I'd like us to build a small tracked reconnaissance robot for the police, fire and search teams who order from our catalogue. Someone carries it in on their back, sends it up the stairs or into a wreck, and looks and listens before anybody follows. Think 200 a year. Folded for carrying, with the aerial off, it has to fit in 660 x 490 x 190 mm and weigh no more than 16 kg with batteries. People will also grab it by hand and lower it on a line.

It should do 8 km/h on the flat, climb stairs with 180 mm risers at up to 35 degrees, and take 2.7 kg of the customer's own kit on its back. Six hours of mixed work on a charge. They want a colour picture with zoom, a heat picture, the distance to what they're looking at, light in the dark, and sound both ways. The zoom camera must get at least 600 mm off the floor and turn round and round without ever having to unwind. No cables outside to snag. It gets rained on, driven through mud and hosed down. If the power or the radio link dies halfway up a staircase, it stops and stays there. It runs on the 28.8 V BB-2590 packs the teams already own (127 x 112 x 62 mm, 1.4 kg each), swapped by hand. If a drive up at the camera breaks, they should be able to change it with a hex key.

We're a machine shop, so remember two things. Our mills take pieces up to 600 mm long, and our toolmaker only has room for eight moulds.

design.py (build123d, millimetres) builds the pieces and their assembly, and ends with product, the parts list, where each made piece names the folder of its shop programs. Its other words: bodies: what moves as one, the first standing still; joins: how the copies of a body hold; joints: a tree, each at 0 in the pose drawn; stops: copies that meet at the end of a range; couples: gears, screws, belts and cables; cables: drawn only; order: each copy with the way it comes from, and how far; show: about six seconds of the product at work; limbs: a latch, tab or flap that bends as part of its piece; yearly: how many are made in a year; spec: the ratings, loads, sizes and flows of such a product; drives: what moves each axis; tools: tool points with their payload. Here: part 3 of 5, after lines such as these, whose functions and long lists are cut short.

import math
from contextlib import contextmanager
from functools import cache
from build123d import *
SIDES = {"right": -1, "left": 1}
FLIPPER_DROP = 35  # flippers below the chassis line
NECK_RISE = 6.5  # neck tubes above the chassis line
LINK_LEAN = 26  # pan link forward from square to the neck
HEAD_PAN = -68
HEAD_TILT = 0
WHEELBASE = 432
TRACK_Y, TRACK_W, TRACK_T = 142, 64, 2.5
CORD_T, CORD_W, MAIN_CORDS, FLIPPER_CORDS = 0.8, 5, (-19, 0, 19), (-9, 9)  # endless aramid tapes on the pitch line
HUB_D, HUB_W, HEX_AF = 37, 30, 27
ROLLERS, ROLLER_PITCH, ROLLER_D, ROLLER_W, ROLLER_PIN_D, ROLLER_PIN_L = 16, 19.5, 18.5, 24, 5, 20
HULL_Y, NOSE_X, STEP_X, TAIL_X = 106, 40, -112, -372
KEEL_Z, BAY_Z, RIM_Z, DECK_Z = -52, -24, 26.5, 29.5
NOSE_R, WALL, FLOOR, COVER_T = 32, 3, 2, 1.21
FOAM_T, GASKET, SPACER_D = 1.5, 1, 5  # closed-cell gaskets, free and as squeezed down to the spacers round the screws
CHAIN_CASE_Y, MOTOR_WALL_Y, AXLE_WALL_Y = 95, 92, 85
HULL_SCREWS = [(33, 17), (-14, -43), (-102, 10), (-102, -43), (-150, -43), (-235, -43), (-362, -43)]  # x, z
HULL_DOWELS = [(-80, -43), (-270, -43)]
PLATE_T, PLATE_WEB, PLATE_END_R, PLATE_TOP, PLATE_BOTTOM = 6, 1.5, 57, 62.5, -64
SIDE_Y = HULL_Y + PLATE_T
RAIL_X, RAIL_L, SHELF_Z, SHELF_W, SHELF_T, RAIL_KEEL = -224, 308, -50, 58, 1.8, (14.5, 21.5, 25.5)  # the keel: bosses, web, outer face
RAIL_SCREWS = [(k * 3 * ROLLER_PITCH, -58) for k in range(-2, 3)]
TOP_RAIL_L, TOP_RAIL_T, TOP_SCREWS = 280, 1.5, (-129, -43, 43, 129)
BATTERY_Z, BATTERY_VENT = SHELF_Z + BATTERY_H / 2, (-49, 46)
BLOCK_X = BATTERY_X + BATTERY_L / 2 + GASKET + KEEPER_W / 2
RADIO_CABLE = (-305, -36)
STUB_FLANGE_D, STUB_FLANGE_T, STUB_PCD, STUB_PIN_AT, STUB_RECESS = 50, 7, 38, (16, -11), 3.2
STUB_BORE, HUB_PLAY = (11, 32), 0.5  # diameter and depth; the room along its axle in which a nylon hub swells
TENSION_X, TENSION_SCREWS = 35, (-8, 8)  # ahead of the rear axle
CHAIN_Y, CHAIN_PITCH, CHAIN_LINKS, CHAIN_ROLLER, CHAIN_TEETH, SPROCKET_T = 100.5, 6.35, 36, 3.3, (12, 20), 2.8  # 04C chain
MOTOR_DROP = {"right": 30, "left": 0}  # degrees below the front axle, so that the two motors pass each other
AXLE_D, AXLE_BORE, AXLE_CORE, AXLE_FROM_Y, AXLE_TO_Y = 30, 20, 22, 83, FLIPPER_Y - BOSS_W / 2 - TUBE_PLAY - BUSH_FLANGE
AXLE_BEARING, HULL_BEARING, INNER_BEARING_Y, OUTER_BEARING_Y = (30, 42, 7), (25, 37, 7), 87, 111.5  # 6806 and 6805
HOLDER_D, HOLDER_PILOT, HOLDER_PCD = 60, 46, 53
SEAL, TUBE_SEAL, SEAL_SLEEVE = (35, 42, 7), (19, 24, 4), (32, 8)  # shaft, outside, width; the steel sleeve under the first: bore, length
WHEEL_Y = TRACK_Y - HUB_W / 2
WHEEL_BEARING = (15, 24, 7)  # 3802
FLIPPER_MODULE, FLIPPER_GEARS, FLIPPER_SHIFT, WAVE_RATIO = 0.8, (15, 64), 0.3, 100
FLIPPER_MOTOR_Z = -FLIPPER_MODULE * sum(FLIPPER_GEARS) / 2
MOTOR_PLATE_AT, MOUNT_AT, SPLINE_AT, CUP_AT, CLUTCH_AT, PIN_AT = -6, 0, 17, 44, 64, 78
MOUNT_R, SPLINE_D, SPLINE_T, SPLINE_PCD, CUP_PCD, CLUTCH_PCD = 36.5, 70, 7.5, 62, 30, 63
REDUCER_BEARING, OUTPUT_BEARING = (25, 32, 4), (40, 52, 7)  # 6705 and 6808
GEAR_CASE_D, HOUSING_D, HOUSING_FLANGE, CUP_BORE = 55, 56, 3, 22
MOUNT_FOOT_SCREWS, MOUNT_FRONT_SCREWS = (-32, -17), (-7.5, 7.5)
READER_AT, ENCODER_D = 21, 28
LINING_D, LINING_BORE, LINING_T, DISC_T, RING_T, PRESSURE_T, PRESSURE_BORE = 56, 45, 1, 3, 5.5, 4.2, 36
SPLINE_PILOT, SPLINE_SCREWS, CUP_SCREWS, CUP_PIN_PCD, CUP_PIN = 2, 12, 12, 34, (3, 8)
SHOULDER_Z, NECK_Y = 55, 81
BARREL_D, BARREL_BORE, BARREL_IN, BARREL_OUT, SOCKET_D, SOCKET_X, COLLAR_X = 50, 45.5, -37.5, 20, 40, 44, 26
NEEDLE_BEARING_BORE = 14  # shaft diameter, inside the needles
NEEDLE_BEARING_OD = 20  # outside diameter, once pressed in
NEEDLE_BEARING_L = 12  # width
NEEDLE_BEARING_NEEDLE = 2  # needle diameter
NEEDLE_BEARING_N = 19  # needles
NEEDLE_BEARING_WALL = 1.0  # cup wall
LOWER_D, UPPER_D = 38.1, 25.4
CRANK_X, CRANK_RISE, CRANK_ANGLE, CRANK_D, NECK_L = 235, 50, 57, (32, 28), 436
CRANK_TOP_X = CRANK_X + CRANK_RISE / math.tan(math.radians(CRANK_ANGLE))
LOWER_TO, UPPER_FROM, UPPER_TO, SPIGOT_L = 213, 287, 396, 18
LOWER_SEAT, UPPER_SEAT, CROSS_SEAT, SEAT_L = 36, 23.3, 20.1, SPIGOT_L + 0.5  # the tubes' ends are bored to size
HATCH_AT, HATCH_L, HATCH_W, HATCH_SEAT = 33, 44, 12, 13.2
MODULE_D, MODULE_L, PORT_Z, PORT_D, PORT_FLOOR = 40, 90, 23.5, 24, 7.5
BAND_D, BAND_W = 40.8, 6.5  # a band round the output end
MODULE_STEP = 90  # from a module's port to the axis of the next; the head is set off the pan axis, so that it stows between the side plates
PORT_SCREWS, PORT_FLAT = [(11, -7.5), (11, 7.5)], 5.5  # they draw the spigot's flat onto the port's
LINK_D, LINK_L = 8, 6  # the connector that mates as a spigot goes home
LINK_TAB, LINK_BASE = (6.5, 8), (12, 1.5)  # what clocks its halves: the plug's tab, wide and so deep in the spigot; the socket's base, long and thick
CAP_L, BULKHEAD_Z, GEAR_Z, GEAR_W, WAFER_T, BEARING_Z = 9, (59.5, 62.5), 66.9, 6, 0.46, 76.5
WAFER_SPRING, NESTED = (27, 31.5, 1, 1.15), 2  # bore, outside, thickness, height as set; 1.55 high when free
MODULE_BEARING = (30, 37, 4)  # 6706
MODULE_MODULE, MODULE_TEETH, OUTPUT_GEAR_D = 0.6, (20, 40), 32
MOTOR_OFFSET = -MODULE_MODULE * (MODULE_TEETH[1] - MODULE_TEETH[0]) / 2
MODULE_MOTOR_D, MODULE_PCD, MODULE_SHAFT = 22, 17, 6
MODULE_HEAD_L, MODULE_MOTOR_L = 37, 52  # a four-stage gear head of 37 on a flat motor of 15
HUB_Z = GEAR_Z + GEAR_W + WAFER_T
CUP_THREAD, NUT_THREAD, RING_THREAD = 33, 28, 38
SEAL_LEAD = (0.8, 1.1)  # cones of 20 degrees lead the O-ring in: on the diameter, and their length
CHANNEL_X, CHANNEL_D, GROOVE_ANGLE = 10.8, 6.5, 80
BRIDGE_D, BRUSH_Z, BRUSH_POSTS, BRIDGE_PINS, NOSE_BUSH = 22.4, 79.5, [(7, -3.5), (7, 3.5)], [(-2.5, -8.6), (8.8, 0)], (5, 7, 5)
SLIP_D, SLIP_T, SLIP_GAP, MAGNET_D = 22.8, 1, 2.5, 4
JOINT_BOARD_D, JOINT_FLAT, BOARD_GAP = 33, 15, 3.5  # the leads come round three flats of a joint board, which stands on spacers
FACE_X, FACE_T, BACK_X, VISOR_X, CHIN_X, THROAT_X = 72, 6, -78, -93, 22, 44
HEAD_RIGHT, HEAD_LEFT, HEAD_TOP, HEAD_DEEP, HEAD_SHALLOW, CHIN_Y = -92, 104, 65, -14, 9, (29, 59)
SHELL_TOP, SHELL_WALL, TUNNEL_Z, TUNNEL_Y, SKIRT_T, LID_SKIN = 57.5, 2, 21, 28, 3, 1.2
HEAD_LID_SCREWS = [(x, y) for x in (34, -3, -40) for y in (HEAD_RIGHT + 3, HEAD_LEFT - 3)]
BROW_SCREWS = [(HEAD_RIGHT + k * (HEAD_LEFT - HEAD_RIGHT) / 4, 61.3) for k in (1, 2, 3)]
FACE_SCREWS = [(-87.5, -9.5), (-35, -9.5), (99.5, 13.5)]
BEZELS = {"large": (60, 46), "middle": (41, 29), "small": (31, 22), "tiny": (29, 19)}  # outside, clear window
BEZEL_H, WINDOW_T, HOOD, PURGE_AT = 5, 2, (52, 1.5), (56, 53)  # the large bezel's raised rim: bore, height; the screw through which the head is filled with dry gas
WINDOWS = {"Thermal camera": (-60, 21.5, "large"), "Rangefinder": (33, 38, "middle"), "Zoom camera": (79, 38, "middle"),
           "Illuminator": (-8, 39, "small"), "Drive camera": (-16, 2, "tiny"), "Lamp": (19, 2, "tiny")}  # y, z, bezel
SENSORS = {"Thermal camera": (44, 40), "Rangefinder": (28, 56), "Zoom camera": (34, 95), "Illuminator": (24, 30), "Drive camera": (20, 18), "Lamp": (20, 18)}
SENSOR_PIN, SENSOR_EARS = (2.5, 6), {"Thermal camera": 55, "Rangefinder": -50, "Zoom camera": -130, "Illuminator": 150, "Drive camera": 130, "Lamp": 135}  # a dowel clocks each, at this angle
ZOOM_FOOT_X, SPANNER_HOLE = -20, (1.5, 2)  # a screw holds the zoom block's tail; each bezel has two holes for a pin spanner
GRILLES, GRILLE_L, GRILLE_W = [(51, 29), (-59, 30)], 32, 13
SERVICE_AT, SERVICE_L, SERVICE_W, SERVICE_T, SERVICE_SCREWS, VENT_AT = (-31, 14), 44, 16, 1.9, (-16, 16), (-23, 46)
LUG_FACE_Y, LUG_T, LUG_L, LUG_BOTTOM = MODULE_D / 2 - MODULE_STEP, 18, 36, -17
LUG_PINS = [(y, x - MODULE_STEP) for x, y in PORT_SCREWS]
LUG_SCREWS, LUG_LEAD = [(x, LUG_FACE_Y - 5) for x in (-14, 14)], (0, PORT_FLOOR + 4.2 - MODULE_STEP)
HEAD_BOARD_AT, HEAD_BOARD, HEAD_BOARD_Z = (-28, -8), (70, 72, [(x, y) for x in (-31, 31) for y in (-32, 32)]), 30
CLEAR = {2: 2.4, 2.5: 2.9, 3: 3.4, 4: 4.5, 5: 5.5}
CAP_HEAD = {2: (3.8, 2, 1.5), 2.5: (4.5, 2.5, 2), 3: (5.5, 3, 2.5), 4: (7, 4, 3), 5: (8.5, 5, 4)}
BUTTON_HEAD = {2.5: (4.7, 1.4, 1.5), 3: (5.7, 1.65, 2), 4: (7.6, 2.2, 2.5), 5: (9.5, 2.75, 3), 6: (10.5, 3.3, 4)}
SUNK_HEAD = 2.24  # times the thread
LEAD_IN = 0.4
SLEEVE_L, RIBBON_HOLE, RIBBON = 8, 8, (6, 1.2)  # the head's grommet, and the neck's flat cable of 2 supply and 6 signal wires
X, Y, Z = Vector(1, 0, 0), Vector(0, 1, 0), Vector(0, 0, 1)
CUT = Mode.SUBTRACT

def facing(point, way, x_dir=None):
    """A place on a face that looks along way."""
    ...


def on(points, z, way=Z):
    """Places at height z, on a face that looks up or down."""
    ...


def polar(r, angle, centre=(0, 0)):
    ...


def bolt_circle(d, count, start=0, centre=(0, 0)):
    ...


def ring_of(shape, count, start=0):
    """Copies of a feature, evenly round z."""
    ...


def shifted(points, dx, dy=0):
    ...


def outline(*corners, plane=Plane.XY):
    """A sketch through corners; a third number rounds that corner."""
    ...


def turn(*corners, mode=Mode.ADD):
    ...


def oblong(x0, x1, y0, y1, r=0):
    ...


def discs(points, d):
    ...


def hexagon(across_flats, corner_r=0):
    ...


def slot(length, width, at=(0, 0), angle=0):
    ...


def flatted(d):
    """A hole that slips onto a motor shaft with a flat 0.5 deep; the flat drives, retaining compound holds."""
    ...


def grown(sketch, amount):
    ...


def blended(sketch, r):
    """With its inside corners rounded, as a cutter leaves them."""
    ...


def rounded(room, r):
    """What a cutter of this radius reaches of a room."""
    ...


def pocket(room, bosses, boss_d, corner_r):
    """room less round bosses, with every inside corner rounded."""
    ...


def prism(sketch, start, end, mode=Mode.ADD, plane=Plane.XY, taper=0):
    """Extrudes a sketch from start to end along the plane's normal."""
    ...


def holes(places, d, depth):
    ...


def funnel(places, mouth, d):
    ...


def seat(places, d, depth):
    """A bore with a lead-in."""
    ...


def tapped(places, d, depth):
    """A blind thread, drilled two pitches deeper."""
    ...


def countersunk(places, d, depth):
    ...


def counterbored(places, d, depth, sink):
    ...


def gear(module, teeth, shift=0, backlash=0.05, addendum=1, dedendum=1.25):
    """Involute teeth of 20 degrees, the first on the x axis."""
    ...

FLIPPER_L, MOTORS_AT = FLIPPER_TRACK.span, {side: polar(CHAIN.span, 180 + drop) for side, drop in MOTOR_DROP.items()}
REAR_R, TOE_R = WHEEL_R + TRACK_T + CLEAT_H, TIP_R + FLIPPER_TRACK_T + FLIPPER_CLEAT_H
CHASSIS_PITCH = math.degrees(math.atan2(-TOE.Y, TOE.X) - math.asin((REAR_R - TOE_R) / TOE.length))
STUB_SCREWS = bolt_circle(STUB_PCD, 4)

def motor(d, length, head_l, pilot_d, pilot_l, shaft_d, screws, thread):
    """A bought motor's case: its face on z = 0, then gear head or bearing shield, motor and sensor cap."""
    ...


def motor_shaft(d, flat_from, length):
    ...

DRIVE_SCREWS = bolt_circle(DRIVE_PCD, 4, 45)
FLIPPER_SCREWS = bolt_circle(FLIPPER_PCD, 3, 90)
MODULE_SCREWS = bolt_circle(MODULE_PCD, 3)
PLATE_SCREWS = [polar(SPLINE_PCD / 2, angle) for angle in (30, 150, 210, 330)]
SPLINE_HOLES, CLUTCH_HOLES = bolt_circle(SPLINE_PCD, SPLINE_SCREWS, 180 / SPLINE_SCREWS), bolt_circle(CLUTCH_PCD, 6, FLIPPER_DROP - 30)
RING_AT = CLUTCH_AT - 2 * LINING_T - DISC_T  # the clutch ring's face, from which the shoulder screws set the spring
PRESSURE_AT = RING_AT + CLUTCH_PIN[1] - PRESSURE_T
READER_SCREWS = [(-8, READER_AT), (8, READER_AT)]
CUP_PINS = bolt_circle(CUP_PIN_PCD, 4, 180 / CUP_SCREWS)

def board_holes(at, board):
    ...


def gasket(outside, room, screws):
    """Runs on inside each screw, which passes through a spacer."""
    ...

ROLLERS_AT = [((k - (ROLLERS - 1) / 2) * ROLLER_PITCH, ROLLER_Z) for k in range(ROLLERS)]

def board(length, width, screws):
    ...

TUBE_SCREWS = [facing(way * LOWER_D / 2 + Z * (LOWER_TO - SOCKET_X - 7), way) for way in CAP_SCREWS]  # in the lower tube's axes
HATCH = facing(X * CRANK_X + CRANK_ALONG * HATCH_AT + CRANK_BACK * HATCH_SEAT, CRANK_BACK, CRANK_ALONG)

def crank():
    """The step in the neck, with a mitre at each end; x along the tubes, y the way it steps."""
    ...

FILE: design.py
@cache
def make_neck_elbow():
    with BuildPart() as elbow:
        add(crank())
        lower, upper = LOWER_TO - SPIGOT_L, UPPER_FROM + SPIGOT_L
        prism(discs([(0, 0)], LOWER_SEAT - 0.12), lower, LOWER_TO, plane=Plane.YZ)
        prism(discs([(CRANK_RISE, 0)], UPPER_SEAT - 0.12), UPPER_FROM, upper, plane=Plane.YZ)
        holes([facing((lower, 0, 0), -X)], 20, CRANK_X + 7 - lower)  # the cable's way
        holes([facing((lower, 6.5, 0), -X)], 11, CRANK_X + 12 - lower)
        holes([facing((upper, CRANK_RISE, 0), X)], 19, upper - CRANK_TOP_X + 5)
        prism(slot(HATCH_L, HATCH_W), 0, 6, CUT, Plane(HATCH))
        prism(slot(HATCH_L - 3, HATCH_W - 3), 0, -HATCH_SEAT - 5, CUT, Plane(HATCH))
        tapped([facing((lower, -x, y), -X) for x, y in PORT_SCREWS], 3, 7)
        through_tube = [facing((SOCKET_X, 0, 0), X, Y) * place for place in TUBE_SCREWS]
        tapped(through_tube, 2.5, 7)
        funnel(through_tube, SUNK_HEAD * 2.5 + 0.4, 2.5)
    return elbow.part


@cache
def make_elbow_hatch():
    with BuildPart() as hatch:
        prism(slot(HATCH_L - 0.3, HATCH_W - 0.3), 0, 1.9)
    return hatch.part


def port_outline(d):
    return rounded(discs([(0, 0)], d) - oblong(-d, d, PORT_FLAT, d), 2.4)


def link_base():
    """The oblong foot of a link socket, which reaches away from the port's flat."""
    return slot(LINK_BASE[0], LINK_D, (0, (LINK_D - LINK_BASE[0]) / 2), 90)


def port(floor):
    """Sinks a port down to the place floor, with its flat toward y and a seat that clocks the connector."""
    prism(port_outline(PORT_D), 0, MODULE_D / 2 - PORT_FLOOR, CUT, Plane(floor))
    prism(link_base(), 0, -LINK_BASE[1], CUT, Plane(floor))


def port_plug(start, end):
    """Finishes a spigot from z = start to end to suit a port: the flat with two threads, the connector's seat, and a slot for its tab and its mate's lead."""
    prism(oblong(-PORT_D, PORT_D, 0, PORT_D) & discs([(0, 0)], PORT_D + 1) - port_outline(PORT_D), start, end, CUT)
    tapped([facing((y, PORT_FLAT, end + PORT_FLOOR - x), Y) for x, y in PORT_SCREWS], 3, 9)
    seat(on([(0, 0)], end), LINK_D, 2 * LINK_L + 0.1)
    prism(oblong(-LINK_TAB[0] / 2 - 0.03, LINK_TAB[0] / 2 + 0.03, 0, PORT_D), end - LINK_TAB[1], end, CUT)


@cache
def make_link_plug():
    with BuildPart() as plug:
        turn((0, -LINK_L), (LINK_D - 0.04, -LINK_L), (LINK_D - 0.04, 0), (5, 0), (5, 3, 0.5), (0, 3))
        prism(oblong(-LINK_TAB[0] / 2, LINK_TAB[0] / 2, 0, PORT_FLAT - 0.2), LINK_L + 0.2 - LINK_TAB[1], 0)
    return plug.part


@cache
def make_link_socket():
    with BuildPart() as socket:
        prism(grown(link_base(), -0.02), -LINK_BASE[1], 0)
        turn((0, 0), (LINK_D - 0.2, 0), (LINK_D - 0.2, LINK_L, 0.5), (5.1, LINK_L), (5.1, LINK_L - 3), (0, LINK_L - 3))
    return socket.part


@cache
def make_neck_end():
    with BuildPart() as plug:
        spigot, flare, end = UPPER_SEAT - 0.12, NECK_L - MODULE_D / 2 - 0.5 - UPPER_TO, NECK_L - PORT_FLOOR - UPPER_TO
        turn((18, -SPIGOT_L, 0.5), (spigot, -SPIGOT_L, LEAD_IN), (spigot, 0), (UPPER_D, 0), (34, flare - 3), (34, flare, 0.5), (PORT_D - 0.04, flare), (PORT_D - 0.04, end, LEAD_IN),
             (CHANNEL_D, end), (CHANNEL_D, flare - 2), (18, flare - 2))
        port_plug(flare, end)
    return plug.part


# ---------------------------------------------------------------- the module: first tilt, pan and second tilt

RING_Z = BEARING_Z + 2 * MODULE_BEARING[2]
MODULE_MOTOR_AT, JOINT_BOARD_Z, CAP_T = (MOTOR_OFFSET, 0), CAP_L - BOARD_GAP - SLIP_T, 1.2
HUB_END, NUT_END = PORT_Z + MODULE_STEP - PORT_FLOOR, PORT_Z + MODULE_STEP - MODULE_D / 2 - 0.5
HUB_SHOULDER, HUB_ROOM = NUT_END - 0.5, NUT_END - 2.5
GROOVE_AT = polar(8.5, GROOVE_ANGLE)  # leads the brush board's cable past bridge and motor
TRACKS_Z = BRUSH_Z + SLIP_T + SLIP_GAP
SPRING_Z = GEAR_Z - WAFER_T - WAFER_SPRING[3] - (NESTED - 1) * WAFER_SPRING[2]
CUP_Z, PINION_Z, NOSE_Z = SPRING_Z - 1, GEAR_Z - 0.7, GEAR_Z + GEAR_W + 0.5
MODULE_PORT = facing((PORT_FLOOR, 0, PORT_Z), X, -Y)


@cache
def make_module_housing():
    """The link before it plugs into the port in its side."""
    with BuildPart() as housing:
        seat_d = MODULE_BEARING[1]
        turn((0, CAP_L), (35, CAP_L), (35, CAP_L - 1.5), (36.95, CAP_L - 1.5, 0.3), (36.95, CAP_L), (MODULE_D, CAP_L, 0.3), (MODULE_D, MODULE_L - BAND_W),
             (BAND_D, MODULE_L - BAND_W), (BAND_D, MODULE_L, 0.3), (RING_THREAD, MODULE_L), (RING_THREAD, RING_Z + 1.3), (RING_THREAD + 0.1, RING_Z + 1.3), (RING_THREAD + 0.1, RING_Z - 0.3),
             (seat_d, RING_Z - 0.3), (seat_d, BEARING_Z), (35.6, BEARING_Z), (35.6, BULKHEAD_Z[1]), (0, BULKHEAD_Z[1]))
        prism(rounded(discs([(0, 0)], 34.5) & oblong(-MODULE_D, MOTOR_OFFSET + MODULE_MOTOR_D / 2 + 0.2, -MODULE_D, MODULE_D), 6.5), CAP_L, BULKHEAD_Z[0], CUT)  # room for the motor, and for slack in the leads
        holes(on([MODULE_MOTOR_AT], BULKHEAD_Z[1]), 11, 3)
        countersunk(on(shifted(MODULE_SCREWS, MOTOR_OFFSET), BULKHEAD_Z[1]), 2, 3)
        holes(on([GROOVE_AT], BULKHEAD_Z[1]), CHANNEL_D, BULKHEAD_Z[1] - BULKHEAD_Z[0])
        holes(on([(CHANNEL_X, 0)], CAP_L, -Z), CHANNEL_D, PORT_Z - CAP_L)
        holes(on([polar(14.5, angle) for angle in (-45, -15, 15, 45)], BULKHEAD_Z[1]), 6, BULKHEAD_Z[1] - PORT_Z - PORT_D / 2 - 3)  # lighten it
        tapped(on(BRUSH_POSTS, BULKHEAD_Z[1]), 2, 8)
        holes(on(BRIDGE_PINS, BULKHEAD_Z[1]), 2.52, 3)
        holes(on(PORT_SCREWS, CAP_L, -Z), CLEAR[3], PORT_Z - CAP_L)
        port(MODULE_PORT)
    return housing.part


@cache
def make_module_cap():
    """Covers the joint board's sockets."""
    with BuildPart() as cap:
        floor = JOINT_BOARD_Z
        turn((0, 0), (MODULE_D, 0, 2), (MODULE_D, CAP_L, 0.3), (37, CAP_L), (37, floor), (0, floor))
        prism(pocket(discs([(0, 0)], 35), PORT_SCREWS, 7.4, 2.5), floor, CAP_T, CUT)
        counterbored(on(PORT_SCREWS, 0, -Z), 3, floor, 3.2)
    return cap.part


@cache
def make_module_motor():
    return motor(MODULE_MOTOR_D, MODULE_MOTOR_L, MODULE_HEAD_L, 10.96, 2, MODULE_SHAFT, MODULE_SCREWS, 2)


@cache
def make_module_motor_shaft():
    with BuildPart() as shaft:  # its nose runs in the bridge's bush
        end = PINION_Z + GEAR_W + 1 - BULKHEAD_Z[0]
        add(motor_shaft(MODULE_SHAFT, PINION_Z - BULKHEAD_Z[0], end))
        turn((0, end), (NOSE_BUSH[0] - 0.02, end), (NOSE_BUSH[0] - 0.02, end + NOSE_BUSH[2], 0.3), (0, end + NOSE_BUSH[2]))
    return shaft.part


@cache
def make_pinion_bridge():
    """Stands in the output gear, carries the pinion's far end, and holds the brush board on the same two dowels."""
    with BuildPart() as bridge:
        roof, body = NOSE_Z + NOSE_BUSH[2], discs([(0, 0)], BRIDGE_D) - slot(CHANNEL_D + 6, CHANNEL_D, polar(3, GROOVE_ANGLE, GROOVE_AT), GROOVE_ANGLE)
        prism(body, BULKHEAD_Z[1], roof)
        prism(blended(discs(BRUSH_POSTS + BRIDGE_PINS[1:], 5), 2.5) + discs(BRIDGE_PINS[:1], 4.4) & body, roof, BRUSH_Z)
        prism(slot(28, 14, (MOTOR_OFFSET - 7, 0)), BULKHEAD_Z[1], NOSE_Z, CUT)
        holes(on([MODULE_MOTOR_AT], roof), NOSE_BUSH[1], NOSE_BUSH[2])
        holes(on(BRUSH_POSTS, BRUSH_Z), CLEAR[2], BRUSH_Z - BULKHEAD_Z[1])
        holes(on(BRIDGE_PINS, BRUSH_Z), 2.48, BRUSH_Z - BULKHEAD_Z[1])
    return bridge.part


@cache
def make_module_pinion():
    with BuildPart() as pinion:
        prism(gear(MODULE_MODULE, MODULE_TEETH[0]) - flatted(MODULE_SHAFT), 0, GEAR_W + 1)
    return pinion.part


def output_teeth():
    return gear(MODULE_MODULE, MODULE_TEETH[1], backlash=-0.05, addendum=1.25, dedendum=0.7)


@cache
def make_output_gear():
    with BuildPart() as ring:  # inner teeth; the clutch grips its faces
        prism(discs([(0, 0)], OUTPUT_GEAR_D) - output_teeth(), 0, GEAR_W)
    return ring.part


@cache
def make_clutch_wafer():
    return washer(26.5, OUTPUT_GEAR_D - 0.3, WAFER_T)


@cache
def make_clutch_cup():
    """Screws onto the hub and presses springs, wafers and output gear against it, set by torque: 3040 N on two greased faces, friction 0.1, slip at 8.8 N m."""
    with BuildPart() as cup:
        bore, end = OUTPUT_GEAR_D + 0.06, BEARING_Z - 0.7 - CUP_Z
        thread = HUB_Z - CUP_Z
        turn((27, 0), (34.8, 0, 0.3), (34.8, end), (CUP_THREAD, end), (CUP_THREAD, thread), (CUP_THREAD + 0.1, thread), (CUP_THREAD + 0.1, thread - 1.3), (bore, thread - 1.3), (bore, 1), (27, 1))
        prism(slot(30, 3.5), 0, 1, CUT)  # notches for the key that sets it
    return cup.part

@cache
def make_module_hub():
    with BuildPart() as hub:
        journal, floor = MODULE_BEARING[0], TRACKS_Z + SLIP_T
        turn((24, HUB_Z, 0.3), (CUP_THREAD, HUB_Z, 0.3), (CUP_THREAD, BEARING_Z - 0.8), (32, BEARING_Z - 0.8), (32, BEARING_Z), (journal, BEARING_Z), (journal, RING_Z - 0.3, 0.3),
             (NUT_THREAD - 1.4, RING_Z - 0.3), (NUT_THREAD - 1.4, RING_Z + 1.7), (NUT_THREAD, RING_Z + 1.7), (NUT_THREAD, HUB_SHOULDER, 0.6), (PORT_D - 0.04, HUB_SHOULDER),
             (PORT_D - 0.04, HUB_END, LEAD_IN), (CHANNEL_D, HUB_END), (CHANNEL_D, HUB_ROOM), (19, HUB_ROOM), (19, floor), (SLIP_D + 0.05, floor), (SLIP_D + 0.05, TRACKS_Z), (24, TRACKS_Z))
        port_plug(HUB_SHOULDER, HUB_END)
    return hub.part


@cache
def make_bearing_ring():
    """Screws into the housing, clamps the outer rings and holds the O-ring, which lies below the notches."""
    with BuildPart() as ring:
        end = MODULE_L - RING_Z
        turn((34.8, 0), (36.6, 0), (36.6, 1), (RING_THREAD, 1, 0.3), (RING_THREAD, end, 0.3), (35.4 + SEAL_LEAD[0], end), (35.4, end - SEAL_LEAD[1]), (35.4, end - 3.4), (33.3, end - 3.4), (33.3, 1), (34.8, 1))
        for s in (-1, 1):  # notches for a key
            prism(oblong(s * 16, s * 20, -1.75, 1.75), end - 1, end, CUT)
    return ring.part


@cache
def make_hub_nut():
    """Its step shuts the O-ring's gland."""
    with BuildPart() as nut:
        lip, flange, end = MODULE_L - 1.2 - RING_Z, MODULE_L + 0.3 - RING_Z, NUT_END - RING_Z
        turn((NUT_THREAD, 0), (33 - SEAL_LEAD[0], 0), (33, SEAL_LEAD[1]), (33, lip), (35.1, lip), (35.1, flange), (37, flange), (37, end, 0.4), (NUT_THREAD, end))
        holes(on(bolt_circle(32.4, 2), end), 2.5, 2)  # for a pin spanner
    return nut.part


@cache
def make_joint_board():
    with BuildPart() as part:
        prism((discs([(0, 0)], JOINT_BOARD_D) & oblong(-JOINT_BOARD_D, JOINT_FLAT, -JOINT_FLAT, JOINT_FLAT)) - discs(PORT_SCREWS, 3.2), 0, SLIP_T)
    return part.part


@cache
def make_slip_disc():
    """Eight gilded rings round the encoder's magnet."""
    return washer(MAGNET_D + 0.1, SLIP_D, SLIP_T)


@cache
def make_brush_board():
    with BuildPart() as part:  # carries the brushes and the encoder chip
        prism(discs([(0, 0)], SLIP_D) - discs(BRUSH_POSTS, 2.2) - discs(BRIDGE_PINS, 2.5), 0, SLIP_T)
    return part.part


@cache
def make_brush_block():
    with BuildPart() as block:
        prism(oblong(-10.9, -3.5, -2, 2), 0, 1.2)
        prism(oblong(-10.9, -3.5, -0.3, 0.3), 1.2, SLIP_GAP)
    return block.part


# ---------------------------------------------------------------- head

def face_outline(top, inset=0):
    """Deep on the right and shallow on the left; y and z."""
    bend = inset / 3
    return outline((HEAD_RIGHT + inset, top), (HEAD_RIGHT + inset, HEAD_DEEP + inset), (CHIN_Y[0] - bend, HEAD_DEEP + inset), (CHIN_Y[1] - bend, HEAD_SHALLOW + inset, 6),
                   (HEAD_LEFT - inset, HEAD_SHALLOW + inset), (HEAD_LEFT - inset, top))


def right_side(points, out=0):
    return [facing((x, HEAD_RIGHT - out, z), -Y, X) for x, z in points]


def on_face(points, x=FACE_X):
    return [facing((x, y, z), X, Y) for y, z in points]


SERVICE_HOLES = [(SERVICE_AT[0], SERVICE_AT[1] + z) for z in SERVICE_SCREWS]
SOUND_HOLES = [(x, z + 4) for x, z in GRILLES]
ZOOM_FOOT, ZOOM_Z = (ZOOM_FOOT_X, WINDOWS["Zoom camera"][0]), WINDOWS["Zoom camera"][1] - SENSORS["Zoom camera"][0] / 2
LUG_PORT = facing((0, PORT_FLOOR - MODULE_STEP, 0), Y, -X)


@cache
def head_room():
    pad = oblong(HEAD_LID_SCREWS[-1][0], VENT_AT[0] + 4, HEAD_RIGHT, HEAD_RIGHT + 7.5)  # keeps the threads in the right wall blind
    return pocket(oblong(BACK_X + SHELL_WALL, FACE_X + 20, HEAD_RIGHT + SHELL_WALL, HEAD_LEFT - SHELL_WALL) - pad, HEAD_LID_SCREWS, 8, 5)


@cache
def make_head_shell():
    with BuildPart() as shell:
        front, wall = FACE_X - FACE_T, SHELL_WALL
        prism(face_outline(SHELL_TOP), BACK_X, front, plane=Plane.YZ)
        prism(oblong(BACK_X - 20, CHIN_X, HEAD_RIGHT + SKIRT_T, HEAD_LEFT + 20, 5), HEAD_DEEP, HEAD_SHALLOW, CUT)
        tunnel = outline((BACK_X - 20, HEAD_RIGHT + SKIRT_T), (CHIN_X, HEAD_RIGHT + SKIRT_T, 5), (CHIN_X, -TUNNEL_Y, 3), (THROAT_X, -TUNNEL_Y, 5), (THROAT_X, TUNNEL_Y, 5), (BACK_X - 20, TUNNEL_Y))
        prism(tunnel, HEAD_DEEP, TUNNEL_Z, CUT)  # the pan link swings in this tunnel
        prism(head_room(), SHELL_TOP, TUNNEL_Z + wall, CUT)
        prism(rounded(head_room() & oblong(BACK_X, THROAT_X + 9, TUNNEL_Y + wall, HEAD_LEFT), 4.9), SHELL_TOP, HEAD_SHALLOW + wall, CUT)
        throat = pocket(face_outline(TUNNEL_Z + 16, wall), FACE_SCREWS, 7, 5)
        prism(throat, THROAT_X + wall, front, CUT, Plane.YZ)
        for y0, y1, top in ((HEAD_RIGHT, -TUNNEL_Y - wall, TUNNEL_Z + 10), (TUNNEL_Y + wall, CHIN_Y[1], TUNNEL_Z)):  # deeper on each side of the tunnel
            prism(rounded(throat & oblong(y0, y1, HEAD_DEEP, top), 4.9), CHIN_X + wall, front, CUT, Plane.YZ)
        posts = board_holes(HEAD_BOARD_AT, HEAD_BOARD)
        prism(discs(posts, 7), TUNNEL_Z + wall, HEAD_BOARD_Z)
        tapped(on(posts, HEAD_BOARD_Z), 3, 5.5)
        prism(discs([ZOOM_FOOT], 9), HEAD_SHALLOW + wall, ZOOM_Z)
        countersunk(on([ZOOM_FOOT], HEAD_SHALLOW, -Z), 3, ZOOM_Z - HEAD_SHALLOW)
        tapped(on(HEAD_LID_SCREWS, SHELL_TOP), 2.5, 6.5)
        tapped(on_face(FACE_SCREWS, front), 2.5, 7)
        holes(on(LUG_PINS + LUG_SCREWS, TUNNEL_Z + wall), CLEAR[3], wall)
        holes(on([LUG_LEAD], TUNNEL_Z + wall), RIBBON_HOLE, wall)
        for place in right_side(GRILLES):
            prism(slot(GRILLE_L, GRILLE_W, angle=90), 0, -0.8, CUT, Plane(place))
        holes(right_side(SOUND_HOLES), 4, wall)
        holes(right_side(SERVICE_HOLES[:1]), 3, SKIRT_T)
        tapped(right_side([VENT_AT, SERVICE_HOLES[1]]), 3, 5)
    return shell.part


def lid_notches():
    return [slot(12, 6, (x, y + math.copysign(3, y)), 90) for x, y in HEAD_LID_SCREWS]


@cache
def make_head_lid():
    """Overhangs at the back as a visor; its screws lie in notches along the edges."""
    with BuildPart() as lid:
        under, front = SHELL_TOP + GASKET, FACE_X - FACE_T
        prism(oblong(VISOR_X, front, HEAD_RIGHT, HEAD_LEFT), under, HEAD_TOP)
        bosses = HEAD_LID_SCREWS + [(front - 4, y) for y, _ in BROW_SCREWS]
        prism(pocket(oblong(BACK_X + 3, front - 2, HEAD_RIGHT + 3, HEAD_LEFT - 3), bosses, 11, 3.5), under, HEAD_TOP - LID_SKIN, CUT)
        prism(oblong(VISOR_X + 2, BACK_X - 2, HEAD_RIGHT + 3, HEAD_LEFT - 3, 3.5), under, HEAD_TOP - LID_SKIN, CUT)
        for notch in lid_notches():
            prism(notch, under + 1.5, HEAD_TOP, CUT)
        holes(on(HEAD_LID_SCREWS, HEAD_TOP), CLEAR[2.5], HEAD_TOP - under)
        tapped(on_face(BROW_SCREWS, front), 2.5, 6)
    return lid.part


@cache
def make_head_gasket():
    notches = [slot(SPACER_D + 6, SPACER_D, (x, y + math.copysign(3, y)), 90) for x, y in HEAD_LID_SCREWS]
    return gasket(oblong(BACK_X, FACE_X - FACE_T, HEAD_RIGHT, HEAD_LEFT) - notches, head_room(), HEAD_LID_SCREWS)


def bezel_sizes(kind):
    """Outside, clear window, glass, thread, spigot."""
    outside, clear = BEZELS[kind]
    return outside, clear, clear + 3.2, clear + 4.5, clear + 7


def sensor_pin(name):
    """Where a sensor's dowel lies, from its axis."""
    return polar(bezel_sizes(WINDOWS[name][2])[4] / 2 + 3.5, SENSOR_EARS[name])


SENSOR_PINS = [shifted([sensor_pin(name)], y, z)[0] for name, (y, z, _) in WINDOWS.items()]


@cache
def make_faceplate():
    """The bracket that all sensors share: each is drawn onto its back by a bezel, and clocked by a dowel. x is the head's left, y up, z forward.

    The rangefinder's spot is found once in the zoom camera's view, and stored as its reticle.
    """
    with BuildPart() as plate:
        prism(face_outline(HEAD_TOP), -FACE_T, 0)
        for y, z, kind in WINDOWS.values():
            seat(on([(y, z)], 0), bezel_sizes(kind)[4] + 0.1, FACE_T)
        for y, z in BROW_SCREWS:
            prism(slot(14, 5.5, (y, z + 3), 90), -3, 0, CUT)
        holes(on(BROW_SCREWS, 0), CLEAR[2.5], FACE_T)
        countersunk(on(FACE_SCREWS, 0), 2.5, FACE_T)
        holes(on([PURGE_AT], 0), 3, FACE_T)
        holes(on(SENSOR_PINS, -FACE_T, -Z), SENSOR_PIN[0] - 0.02, SENSOR_PIN[1] / 2)
    return plate.part


@cache
def bezel(kind):
    with BuildPart() as ring:
        outside, clear, glass, thread, spigot = bezel_sizes(kind)
        back = 0.3 - FACE_T
        turn((thread, back), (spigot, back, 0.3), (spigot, 0), (outside, 0), (outside, BEZEL_H, 0.6), (clear, BEZEL_H, 0.5), (clear, BEZEL_H - 1), (glass + 0.2, BEZEL_H - 1),
             (glass + 0.2, 0.6), (thread + 0.1, 0.6), (thread + 0.1, -0.7), (thread, -0.7))
        if kind == "large":
            turn((HOOD[0], BEZEL_H - 1), (outside, BEZEL_H - 1), (outside, BEZEL_H + HOOD[1], 0.6), (HOOD[0], BEZEL_H + HOOD[1], 0.3))
        holes(on(bolt_circle(outside - 4, 2), BEZEL_H + HOOD[1] * (kind == "large")), *SPANNER_HOLE)
    return ring.part


def make_large_bezel():
    return bezel("large")


def make_middle_bezel():
    return bezel("middle")


def make_small_bezel():
    return bezel("small")


def make_tiny_bezel():
    return bezel("tiny")


@cache
def window(kind):
    with BuildPart() as pane:
        prism(discs([(0, 0)], bezel_sizes(kind)[2]), BEZEL_H - 2.2 - WINDOW_T, BEZEL_H - 2.2)
    return pane.part


def window_seal(kind):
    return o_ring(BEZELS[kind][1] + 0.4, 1.5)


def window_ring(kind):
    """Lies between pane and sensor, whose flange sets the seal's squeeze."""
    return washer(*bezel_sizes(kind)[1:3], BEZEL_H - 1.2 - WINDOW_T)


@cache
def sensor(name):
    """A bought sensor with a threaded nose; z = 0 is the faceplate's front."""
    with BuildPart() as unit:
        (_, clear, _, thread, spigot), (width, length) = bezel_sizes(WINDOWS[name][2]), SENSORS[name]
        turn((0, -FACE_T - 5), (spigot + 1.6, -FACE_T - 5), (spigot + 1.6, -FACE_T), (thread, -FACE_T), (thread, -1, 0.3), (clear - 2, -1), (clear * 0.7, -5), (0, -5))
        prism(oblong(-width / 2, width / 2, -width / 2, width / 2, 3), -FACE_T - length, -FACE_T - 5)
        prism(slot(11.5, 5, polar(spigot / 2 + 0.25, SENSOR_EARS[name]), SENSOR_EARS[name]), -FACE_T - 5, -FACE_T)
        holes(on([sensor_pin(name)], -FACE_T), SENSOR_PIN[0] + 0.02, SENSOR_PIN[1] / 2 + 0.5)
        if name == "Zoom camera":
            holes([facing((0, -width / 2, ZOOM_FOOT_X - FACE_X), -Y)], 3, 6)
    return unit.part


@cache
def make_head_lug():
    """Takes the second tilt's hub, under the head."""
    with BuildPart() as lug:
        prism(outline((-LUG_L / 2, TUNNEL_Z), (-LUG_L / 2, LUG_BOTTOM, 6), (LUG_L / 2, LUG_BOTTOM, 6), (LUG_L / 2, TUNNEL_Z)), -LUG_FACE_Y, LUG_T - LUG_FACE_Y, plane=Plane.XZ)
        port(LUG_PORT)
        holes(on(LUG_PINS, TUNNEL_Z), CLEAR[3], TUNNEL_Z)
        holes(on([LUG_LEAD], TUNNEL_Z), RIBBON_HOLE, TUNNEL_Z)
        tapped(on(LUG_SCREWS, TUNNEL_Z), 3, 7.5)
    return lug.part


@cache
def make_grille():
    with BuildPart() as grille:
        prism(slot(GRILLE_L - 0.3, GRILLE_W - 0.3, angle=90) - [slot(7, 1.5, (0, 4 * k)) for k in range(-2, 3)], 0, 0.76)
    return grille.part


@cache
def make_service_cover():
    with BuildPart() as cover:
        prism(slot(SERVICE_L, SERVICE_W, angle=90), 0, SERVICE_T)
        holes(on([(0, y) for y in SERVICE_SCREWS], SERVICE_T), CLEAR[3], SERVICE_T)
    return cover.part


@cache
def make_head_board():
    return board(*HEAD_BOARD)


# ---------------------------------------------------------------- standard parts

def screw(d, length, head, key, socket_top, socket_depth):
    with BuildPart() as part:
        turn((0, -length), (d, -length, 0.1 * d), *head, (0, socket_top))
        prism(hexagon(key), socket_top - socket_depth, socket_top, CUT)
    return part.part


@cache
def cap_screw(d, length):
    head, height, key = CAP_HEAD[d]
    return screw(d, length, [(d, 0), (head, 0), (head, height, 0.08 * d)], key, height, 0.55 * d)


@cache
def button_screw(d, length):
    head, height, key = BUTTON_HEAD[d]
    return screw(d, length, [(d, 0), (head, 0), (head, 0.15 * height), (0.86 * head, 0.55 * height), (0.48 * head, height)], key, height, 0.35 * d)


@cache
def sunk_screw(d, length):
    return screw(d, length, [(d, (1 - SUNK_HEAD) * d / 2), (SUNK_HEAD * d, 0)], {2: 1.3, 2.5: 1.5, 3: 2, 4: 2.5, 5: 3}[d], 0, 0.4 * d)


@cache
def set_screw(d, length):
    return screw(d, length, [(d, 0, 0.1 * d)], d / 2, 0, 0.6 * d)


@cache
def shoulder_screw(d, length, thread_l):
    return screw(d - 1, length + thread_l, [(d - 1, -length), (d, -length), (d, 0), (d + 4, 0), (d + 4, (d + 3) / 2, 0.4)], d / 2, (d + 3) / 2, 2.4)


@cache
def washer(bore, outside, thick):
    with BuildPart() as part:
        turn((bore, 0), (outside, 0), (outside, thick), (bore, thick))
    return part.part


@cache
def pin(d, length):
    with BuildPart() as part:
        turn((0, 0), (d, 0, min(0.1 * d, 0.4)), (d, length, min(0.1 * d, 0.4)), (0, length))
    return part.part


@cache
def o_ring(bore, cord):
    with BuildPart() as part:
        Torus((bore + cord) / 2, cord / 2)
    return part.part


@cache
def circlip(groove, width, lug, thick):
    with BuildPart() as part:
        ears = oblong(-lug * 1.2, lug * 1.2, -groove, -groove / 3) & discs([(0, 0)], groove + 2 * lug)
        prism(discs([(0, 0.2 * width)], groove + 1.6 * width) + ears - discs([(0, 0)], groove) - oblong(-0.4 * lug, 0.4 * lug, -groove, 0), 0, thick)
    return part.part


@cache
def disc_spring(bore, outside, thick, height):
    with BuildPart() as part:
        turn((outside, 0), (outside, thick), (bore, height), (bore, height - thick))
    return part.part


def make_needle_bearing_cup():
    with BuildPart() as cup:
        Cylinder(NEEDLE_BEARING_OD / 2, NEEDLE_BEARING_L)
        fillet(cup.edges().filter_by(GeomType.CIRCLE), 0.8 * NEEDLE_BEARING_WALL)  # drawn and rolled over
        Cylinder(NEEDLE_BEARING_OD / 2 - NEEDLE_BEARING_WALL, NEEDLE_BEARING_L - 2 * NEEDLE_BEARING_WALL, mode=Mode.SUBTRACT)
        Cylinder(NEEDLE_BEARING_BORE / 2 + 0.2 * NEEDLE_BEARING_NEEDLE, NEEDLE_BEARING_L, mode=Mode.SUBTRACT)  # the lips keep the cage in
    return Pos(0, 0, NEEDLE_BEARING_L / 2) * cup.part


def make_needle_bearing_needles():
    middle, room = (NEEDLE_BEARING_BORE + NEEDLE_BEARING_NEEDLE) / 2, NEEDLE_BEARING_L - 2 * NEEDLE_BEARING_WALL
    with BuildPart() as needles:
        Cylinder(middle + 0.25 * NEEDLE_BEARING_NEEDLE, room - 0.2)  # the cage
        Cylinder(middle - 0.2 * NEEDLE_BEARING_NEEDLE, room, mode=Mode.SUBTRACT)
        with PolarLocations(middle, NEEDLE_BEARING_N):
            Cylinder(NEEDLE_BEARING_NEEDLE / 2 - 0.01, room - 0.4 * NEEDLE_BEARING_NEEDLE - 0.6)
    return Pos(0, 0, NEEDLE_BEARING_L / 2) * needles.part


@cache
def make_ribbon_grommet():
    with BuildPart() as grommet:
        prism(discs([(0, 0)], RIBBON_HOLE + 0.2) - slot(RIBBON[0] + 0.4, RIBBON[1]), 0, SLEEVE_L)
    return grommet.part


@cache
def inner_ring(bore, outside, width):
    with BuildPart() as part:
        land = bore + 0.32 * (outside - bore)
        turn((bore, 0, 0.2), (land, 0), (land, width), (bore, width, 0.2))
    return part.part


@cache
def outer_ring(bore, outside, width):
    """With the balls and seals, which lie a little below its faces."""
    with BuildPart() as part:
        gap, land = bore + 0.32 * (outside - bore) + 0.06, bore + 0.7 * (outside - bore)
        turn((gap, 0.3), (land, 0.3), (land, 0), (outside, 0, 0.2), (outside, width, 0.2), (land, width), (land, width - 0.3), (gap, width - 0.3))
    return part.part


@cache
def make_loudspeaker():
    with BuildPart() as speaker:
        turn((0, 1), (16.8, 0), (20, 0), (20, 1), (14.6, 2), (10, 2), (10, 4), (0, 4))
    return speaker.part


@cache
def make_head_bumper():
    with BuildPart() as foot:
        turn((0, -3), (10, -3, 1), (10, 0), (0, 0))
    return foot.part


@cache
def lip_seal(shaft, outside, width):
    """The main lip looks toward z = 0, and the dust lip the other way."""
    with BuildPart() as seal:
        deep = outside - shaft
        turn((shaft, 0.25 * width), (shaft + 0.25 * deep, 0.1 * width), (shaft + 0.45 * deep, 0.7 * width), (outside - 0.3 * deep, 0.7 * width), (outside - 0.3 * deep, 0), (outside, 0), (outside, width),
             (shaft, width), (shaft, 0.9 * width), (shaft + 0.2 * deep, 0.7 * width), (shaft, 0.35 * width))
    return seal.part


# ---------------------------------------------------------------- where each copy goes, in the order of assembly

CHASSIS = Pos(0, 0, REAR_R + WHEELBASE * math.sin(math.radians(CHASSIS_PITCH))) * Rot(0, -CHASSIS_PITCH, 0)
FLIPPERS = CHASSIS * Rot(0, FLIPPER_DROP, 0)
NECK = CHASSIS * Pos(0, NECK_Y, SHOULDER_Z) * Rot(0, -NECK_RISE, 0)
LINK = NECK * Pos(NECK_L, -MODULE_STEP, CRANK_RISE) * Rot(0, LINK_LEAN, 0)
TURRET = LINK * Rot(0, 0, HEAD_PAN)
HEAD = TURRET * Pos(0, 0, MODULE_STEP) * Rot(0, HEAD_TILT, 0)
BARREL, ELBOW = NECK * facing((0, 0, 0), Y, X), NECK * facing((0, 0, 0), -Y, X)
SHOULDER_BOARD = ELBOW * facing((LOWER_TO - SPIGOT_L - BOARD_GAP - SLIP_T, 0, 0), X, -Y)
MODULES = {  # the body and place of the case, and of the output
    "first tilt": ("neck", NECK * facing((NECK_L, PORT_Z, CRANK_RISE), -Y, -X), "pan link", LINK * facing((0, PORT_Z + MODULE_STEP, 0), -Y, -X)),
    "pan": ("pan link", LINK * facing((0, 0, -PORT_Z), Z, Y), "turret", TURRET * Pos(0, 0, -PORT_Z)),
    "second tilt": ("turret", TURRET * facing((0, PORT_Z, MODULE_STEP), -Y, -Z), "head", HEAD * facing((0, PORT_Z, 0), -Y, X))}
SCREW_STANDARDS = {"Cap": "ISO4762", "Button": "ISO7380", "Countersunk": "ISO10642", "Set": "ISO4026"}
HIGH_TENSILE = ["Cap screw M" + size for size in ("3x10", "3x16", "3x40", "4x10", "4x16")] + ["Countersunk screw M3x6"]  # class 12.9: at flexspline, circular spline, shoulder motor, motor collar, shoulder post and shaft

COPIES, FASTENERS, BODIES, JOINS, JOINTS, LIMBS, STOPS, COUPLES, DRIVES, STEPS = {}, {}, {"chassis": []}, [], [], [], [], [], [], [[]]


def spot(place, point=(0, 0, 0)):
    return [round(c, 3) for c in (place * Pos(point)).position]


def way_of(place, vector):
    return [round(c, 4) for c in (place * Pos(vector)).position - place.position]


def up(place, z):
    return place * Pos(0, 0, z)


def flipped(place, z=0):
    return place * facing((0, 0, z), -Z, X)


def outward(s, x, z, y, frame=CHASSIS):
    """A place on side s whose z looks outward and whose x looks forward."""
    return frame * facing((x, s * y, z), Y * s, X)


def rightward(x, z, y, frame=CHASSIS):
    """A place whose x looks forward and whose y looks up."""
    return frame * facing((x, y, z), -Y, X)


def copy(name, body, place):
    COPIES.setdefault(name, []).append(place)
    BODIES.setdefault(body, []).append(f"{name}-{len(COPIES[name])}")
    return BODIES[body][-1]


def step(copies, place, way):
    """way, in the place's own axes, leads from the place to where the copies come from; it may have several legs."""
    if isinstance(way, str):
        STEPS[-1].append({"put": copies, "in_place": way})
    elif isinstance(way, list):
        STEPS[-1].append({"put": copies, "path": [way_of(place, leg) for leg in way]})
    else:
        STEPS[-1].append({"put": copies, **({"from": way_of(place, way.normalized()), "travel": way.length} if STEPS[-1] else {})})


def fit(name, body, place, way=Z * 40, **joins):
    label = copy(name, body, place)
    step([label], place, way)
    JOINS.extend([label, other, how] for how, others in joins.items() for other in ([others] if isinstance(others, str) else others))
    return label


def fit_unit(names, bodies, place, way):
    """The fixed and the moving part of a bought unit."""
    labels = [copy(name, body, at) for name, body, at in zip(names, bodies, place if isinstance(place, tuple) else (place, place))]
    step(labels, COPIES[names[0]][-1], way)
    return labels


def fit_bearing(name, outer_body, inner_body, place, way, housing=None, shaft=None):
    rings = fit_unit([name + " outer ring", name + " inner ring"], [outer_body, inner_body], place, way)
    # A journal that is pressed is k5, and a module's seat K6; both are drawn at the bearing's size
    JOINS.extend([ring, other, "press"] for ring, other in zip(rings, (housing, shaft)) if other)
    return rings


def screws(kind, d, length, body, frame, places, way=None):
    name = f"{kind} screw M{d}x{length}"  # each goes in with sealing thread locker, which shuts its hole too; it is listed as no join
    grade = {"material": "alloy steel, class 12.9, zinc flake", "finish": "black steel"} if name in HIGH_TENSILE else {"finish": "blackened stainless steel"}
    FASTENERS[name] = {"bought": f"{SCREW_STANDARDS[kind]} M{d}x{length}", **grade}
    return [fit(name, body, frame * place, way or Z * (length + 12)) for place in places]


@contextmanager
def aside(name, place, way):
    """What is fitted within is built as a group, which then comes in along way."""
    STEPS.append([])
    yield
    steps = STEPS.pop()
    STEPS[-1].append({"group": name, "steps": steps})
    step(["@" + name], place, way)


def hinge(name, parent, body, place, **more):
    JOINTS.append({"name": name, "type": "hinge", "on": parent, "moves": body, "at": spot(place), "axis": way_of(place, Z), **more})


def idles(name, parent, place):
    hinge(name, parent, name, place)


def leftward(place):
    """The place turned so that z looks to the robot's left, as the axes of all wheels do."""
    return place if way_of(place, Z)[1] > 0 else flipped(place)


def fit_track_drive(side, hull):
    """Motor, chain, side plate and hollow axle. Returns the axle and the plate."""
    s, drive, rotor = SIDES[side], side + " drive", side + " motor"
    axis = lambda y: outward(s, 0, 0, y)
    inner = fit_bearing("Hull bearing", "chassis", drive, axis(INNER_BEARING_Y), Z * 30, hull)[1]
    face = outward(s, *MOTORS_AT[side], MOTOR_WALL_Y)
    case, shaft = fit_unit(["Drive motor", "Drive motor shaft"], ["chassis", rotor], (face, face * Rot(0, 0, MOTOR_DROP[side])), [Z * -13.5, Y * -s * 70])
    screws("Countersunk", 3, 8, "chassis", face, on(DRIVE_SCREWS, WALL))
    run = up(face, CHAIN_Y - MOTOR_WALL_Y) * Rot(0, 0, MOTOR_DROP[side])
    with aside(side + " chain", run, Z * 30):
        small = fit("Motor sprocket", rotor, run, glue=shaft)
        large = fit("Axle sprocket", drive, axis(CHAIN_Y) * Rot(0, 0, 4 * MOTOR_DROP[side]), Z * 30)  # on the flats where its teeth suit the chain
        chain = fit("Chain", "chassis", run, "wound")  # it runs round, though listed on the chassis
    for x, z in HULL_DOWELS:
        fit("Dowel 4x12", "chassis", outward(s, x, z, HULL_Y - 7), Z * 20, press=hull)
    cable_ways = [((BLOCK_X, BATTERY_Z), CHAIN_CASE_Y)] + [(RADIO_CABLE, HULL_Y)] * (side == "right")
    for at, y in cable_ways:
        fit("Grommet", "chassis", outward(s, *at, y - PLATE_T), Z * 25, press=hull)
    # Side plate and bearing holder lie on a film of liquid gasket, which is no piece
    with aside(side + " plate", axis(0), Z * 40):
        plate = fit(side.capitalize() + " side plate", "chassis", rightward(0, 0, s * HULL_Y))
        fit_bearing("Sprocket bearing", "chassis", rotor, up(face, HULL_Y - MOTOR_WALL_Y), Z * -15, plate)
    for at, _ in cable_ways:
        fit("Grommet", "chassis", outward(s, *at, HULL_Y), Z * 15, press=plate)
    screws("Countersunk", 4, 12, "chassis", CHASSIS, [facing((x, s * SIDE_Y, z), Y * s) for x, z in HULL_SCREWS])
    with aside(side + " axle", axis(0), Z * 60):
        holder = fit("Bearing holder", "chassis", axis(SIDE_Y))
        outer = fit_bearing("Axle bearing", "chassis", drive, axis(OUTER_BEARING_Y), Z * -20, holder)[1]
        fit("Shaft seal", "chassis", axis(WHEEL_Y - 0.5 - SEAL[2]), Z * 15, press=holder)
        with aside(side + " sleeved axle", axis(0), Z * 55):
            axle = fit("Drive axle", drive, axis(AXLE_FROM_Y), press=[inner, outer])
            fit("Seal sleeve", drive, axis(WHEEL_Y - SEAL_SLEEVE[1]), Z * 80, press=axle)
    screws("Button", 3, 8, "chassis", axis(SIDE_Y), on(bolt_circle(HOLDER_PCD, 6), 3))
    fit("Axle circlip", drive, axis(INNER_BEARING_Y - 1.2), [Z * -8, Y * -s * 70], snap=axle)
    hinge(side + " track", "chassis", drive, leftward(axis(TRACK_Y)))
    idles(rotor, "chassis", leftward(face))
    COUPLES.append({"follows": rotor, "drive": side + " track", "between": [small, large], "belt": chain})
    DRIVES.append({"joint": side + " track", "by": [case, shaft], "rated": 4.2, "peak": 9.5, "speed": 2000, "brake": True})
    return axle, plate


def fit_flipper_drive():
    """Motor, spur stage, strain wave reducer and slip clutch round the torque tube."""
    fixed, turning = rightward(0, 0, 0), rightward(0, 0, 0, FLIPPERS)
    with aside("flipper gearbox", CHASSIS, Z * 110):
        mount = fit("Reducer mount", "chassis", up(fixed, MOUNT_AT))
        first = fit_bearing("Reducer bearing", "chassis", "wave generator", up(fixed, MOUNT_AT + 8), Z * -20, mount)[1]
        wheel = fit("Wave gear", "wave generator", up(fixed, MOUNT_AT) * Rot(0, 0, 180 / FLIPPER_GEARS[1]), Z * -35, press=first)
        face = fixed * Pos(0, FLIPPER_MOTOR_Z, MOTOR_PLATE_AT)
        with aside("flipper motor", fixed, Z * -30):
            plate = fit("Motor plate", "chassis", up(fixed, MOTOR_PLATE_AT))
            fit_bearing("Reducer bearing", "chassis", "wave generator", up(fixed, MOUNT_AT - REDUCER_BEARING[2]), Z * 15, plate, wheel)
            case, shaft = fit_unit(["Flipper motor", "Flipper motor shaft"], ["chassis", "flipper motor"], (face, face * Rot(0, 0, 90)), Z * -25)
            screws("Countersunk", 3, 10, "chassis", face, on(FLIPPER_SCREWS, MOUNT_AT - MOTOR_PLATE_AT))
            pinion = fit("Flipper pinion", "flipper motor", up(face, 7) * Rot(0, 0, 90), Z * 15, glue=shaft)
            fit("Encoder reader", "chassis", fixed * Pos(0, READER_AT, MOTOR_PLATE_AT), Y * 25)
            screws("Cap", 3, 12, "chassis", fixed, on(READER_SCREWS, MOTOR_PLATE_AT - 8, -Z))
        screws("Cap", 3, 12, "chassis", fixed, on(PLATE_SCREWS, MOTOR_PLATE_AT, -Z))
        fit("Circular spline", "chassis", up(fixed, SPLINE_AT), Z * 20)
        generator = fit("Wave generator", "wave generator", up(fixed, SPLINE_AT), Z * 20, press=wheel)
        with aside("flipper clutch", fixed, Z * 25):  # disc and flexspline are listed with the flippers, though they slip under a blow
            disc = fit("Clutch disc", "flippers", up(turning, CUP_AT))
            lining = fit("Clutch lining", "flippers", up(turning, RING_AT), Z * -25)
            fit("Clutch ring", "flippers", up(turning, RING_AT - RING_T), Z * -25, glue=lining)
            lining = fit("Clutch lining", "flippers", up(turning, CLUTCH_AT - LINING_T), Z * 10)
            with aside("reducer housing", fixed, Z * -20):
                housing = fit("Reducer housing", "chassis", up(fixed, SPLINE_AT))
                fit_bearing("Output bearing", "chassis", "flippers", up(fixed, CUP_AT + 0.5), Z * -40, housing, disc)
            cup = fit("Flexspline", "flippers", up(turning, SPLINE_AT), Z * -35)
            screws("Cap", 3, 10, "flippers", turning, on(bolt_circle(CUP_PCD, CUP_SCREWS), CUP_AT - 3, -Z))
            for place in on(CUP_PINS, CUP_AT - 3):
                fit("Flexspline pin", "flippers", turning * place, Z * -40, press=[cup, disc])
            hub = fit("Clutch hub", "flippers", up(turning, CLUTCH_AT), Z * 10, glue=lining)
            fit("Clutch spring", "flippers", flipped(turning, PRESSURE_AT), Z * -20)
            fit("Pressure plate", "flippers", up(turning, PRESSURE_AT), Z * 20)
            for place in on(CLUTCH_HOLES, PRESSURE_AT + PRESSURE_T):
                fit("Clutch screw", "flippers", turning * place, Z * 35)
        flange = ring_of(Pos(SPLINE_PCD / 2, 0, SPLINE_AT + SPLINE_T + HOUSING_FLANGE), SPLINE_SCREWS, 180 / SPLINE_SCREWS)
        screws("Cap", 3, 16, "chassis", fixed, flange, [Z * 18, X * 20])  # laid in from the side, behind the clutch ring
    ring = fit("Encoder ring", "flippers", up(turning, MOTOR_PLATE_AT - 7.5), [Z * -12, way_of(turning.inverse() * CHASSIS, Z * 70)])
    fit("Torque tube", "flippers", turning, Z * -420, glue=ring)
    fit("Drive pin", "flippers", turning * facing((0, -12, PIN_AT), Y), Z * 80, press=hub)
    # The tube has centred the gearbox by now
    screws("Countersunk", 4, 16, "chassis", CHASSIS, on([(x, -(MOUNT_AT + SPLINE_AT) / 2) for x in MOUNT_FOOT_SCREWS], KEEL_Z, -Z))
    screws("Button", 4, 8, "chassis", CHASSIS, [facing((NOSE_X, 5 - SPLINE_AT, z), X) for z in MOUNT_FRONT_SCREWS])
    hinge("flippers", "chassis", "flippers", flipped(fixed))
    idles("wave generator", "chassis", flipped(fixed, SPLINE_AT))
    idles("flipper motor", "chassis", flipped(face))
    COUPLES.append({"follows": "wave generator", "drive": "flippers", "ratio": -WAVE_RATIO, "between": [generator, cup], "unit": True})
    COUPLES.append({"follows": "flipper motor", "drive": "wave generator", "ratio": -FLIPPER_GEARS[1] / FLIPPER_GEARS[0], "between": [pinion, wheel]})
    DRIVES.append({"joint": "flippers", "by": [case, shaft], "rated": 32, "peak": 82, "speed": 98, "brake": True})


def fit_idle_hub(wheel, body, carrier, place):
    insert = fit("Hub insert", body, place, Z * 20, glue=wheel)
    fit_bearing("Wheel bearing", body, carrier, up(place, -WHEEL_BEARING[2]), Z * 15, insert)


def fit_track(kind, body, place, cords):
    """Laid over its wheels. It runs round, though listed on the body that carries them"""
    belt = fit(kind + " track", body, place, "wound")
    for z in cords:
        fit(kind + " track cord", body, up(place, z), "wound", overmould=belt)
    return belt

def fit_running_gear(side):
    s, drive, idler = SIDES[side], side + " drive", side + " idler"
    axis, rear = lambda y: outward(s, 0, 0, y), lambda y: outward(s, -WHEELBASE, 0, y)
    rail = CHASSIS * facing((RAIL_X, s * SIDE_Y, 0), Y * s, X * -s)
    with aside(side + " stub axle", rear(0), Z * 30):
        stub = fit("Stub axle", "chassis", rear(SIDE_Y))
        fit("Dowel 5x20", "chassis", outward(s, STUB_PIN_AT[0] - WHEELBASE, STUB_PIN_AT[1], SIDE_Y + STUB_FLANGE_T - 20), Z * -20, press=stub)
    for place in on(STUB_SCREWS, STUB_RECESS, -Z):
        fit("Stub washer", "chassis", rear(HULL_Y) * place, Z * 15)
    screws("Button", 4, 10, "chassis", rear(HULL_Y), on(STUB_SCREWS, STUB_RECESS - 0.8, -Z))
    block = flipped(outward(s, TENSION_X - WHEELBASE, STUB_PIN_AT[1], HULL_Y))
    fit("Tension block", "chassis", block, Z * 30)
    screws("Countersunk", 3, 12, "chassis", block, on([(0, y) for y in TENSION_SCREWS], 8))
    screws("Set", 4, 20, "chassis", block, [facing((STUB_PIN_AT[0] + 2.5 + 20 - TENSION_X, 0, 4), X)])
    fit("Roller rail", "chassis", rail, Z * 70)
    screws("Button", 4, 16, "chassis", rail, on(RAIL_SCREWS, -PLATE_T, -Z))
    for k, place in enumerate(on(ROLLERS_AT, RAIL_KEEL[2])):
        roller = f"{side} roller {k + 1}"
        fit("Roller", roller, rail * up(place, ROLLER_W + 0.15), Z * 40)
        fit("Roller screw", "chassis", rail * up(place, ROLLER_PIN_L), Z * 45)
        idles(roller, "chassis", leftward(rail * up(place, ROLLER_W / 2)))  # the track turns it; no couple is listed
    fit("Top rail", "chassis", rail, Y * 30)
    screws("Button", 3, 8, "chassis", rail, [facing((x, PLATE_TOP + TOP_RAIL_T, -PLATE_T / 2), Y) for x in TOP_SCREWS])
    front = fit("Main wheel", drive, axis(TRACK_Y), Z * 110)
    with aside(idler, rear(0), Z * 70):
        back = fit("Main wheel", idler, rear(TRACK_Y))
        for place in (rear(WHEEL_Y + HUB_W), flipped(rear(WHEEL_Y))):
            fit_idle_hub(back, idler, "chassis", place)
    stub_end = rear(WHEEL_Y + HUB_W + HUB_PLAY)
    fit("Idler washer", "chassis", stub_end, Z * 25)
    screws("Button", 6, 12, "chassis", stub_end, [Pos(0, 0, 1.6)])
    belt = fit_track("Main", "chassis", rightward(-WHEELBASE, 0, s * TRACK_Y), MAIN_CORDS)  # with the idler slid forward; then it is tensioned and clamped from inside
    idles(idler, "chassis", leftward(rear(TRACK_Y)))
    COUPLES.append({"follows": idler, "drive": side + " track", "between": [back, front], "belt": belt})
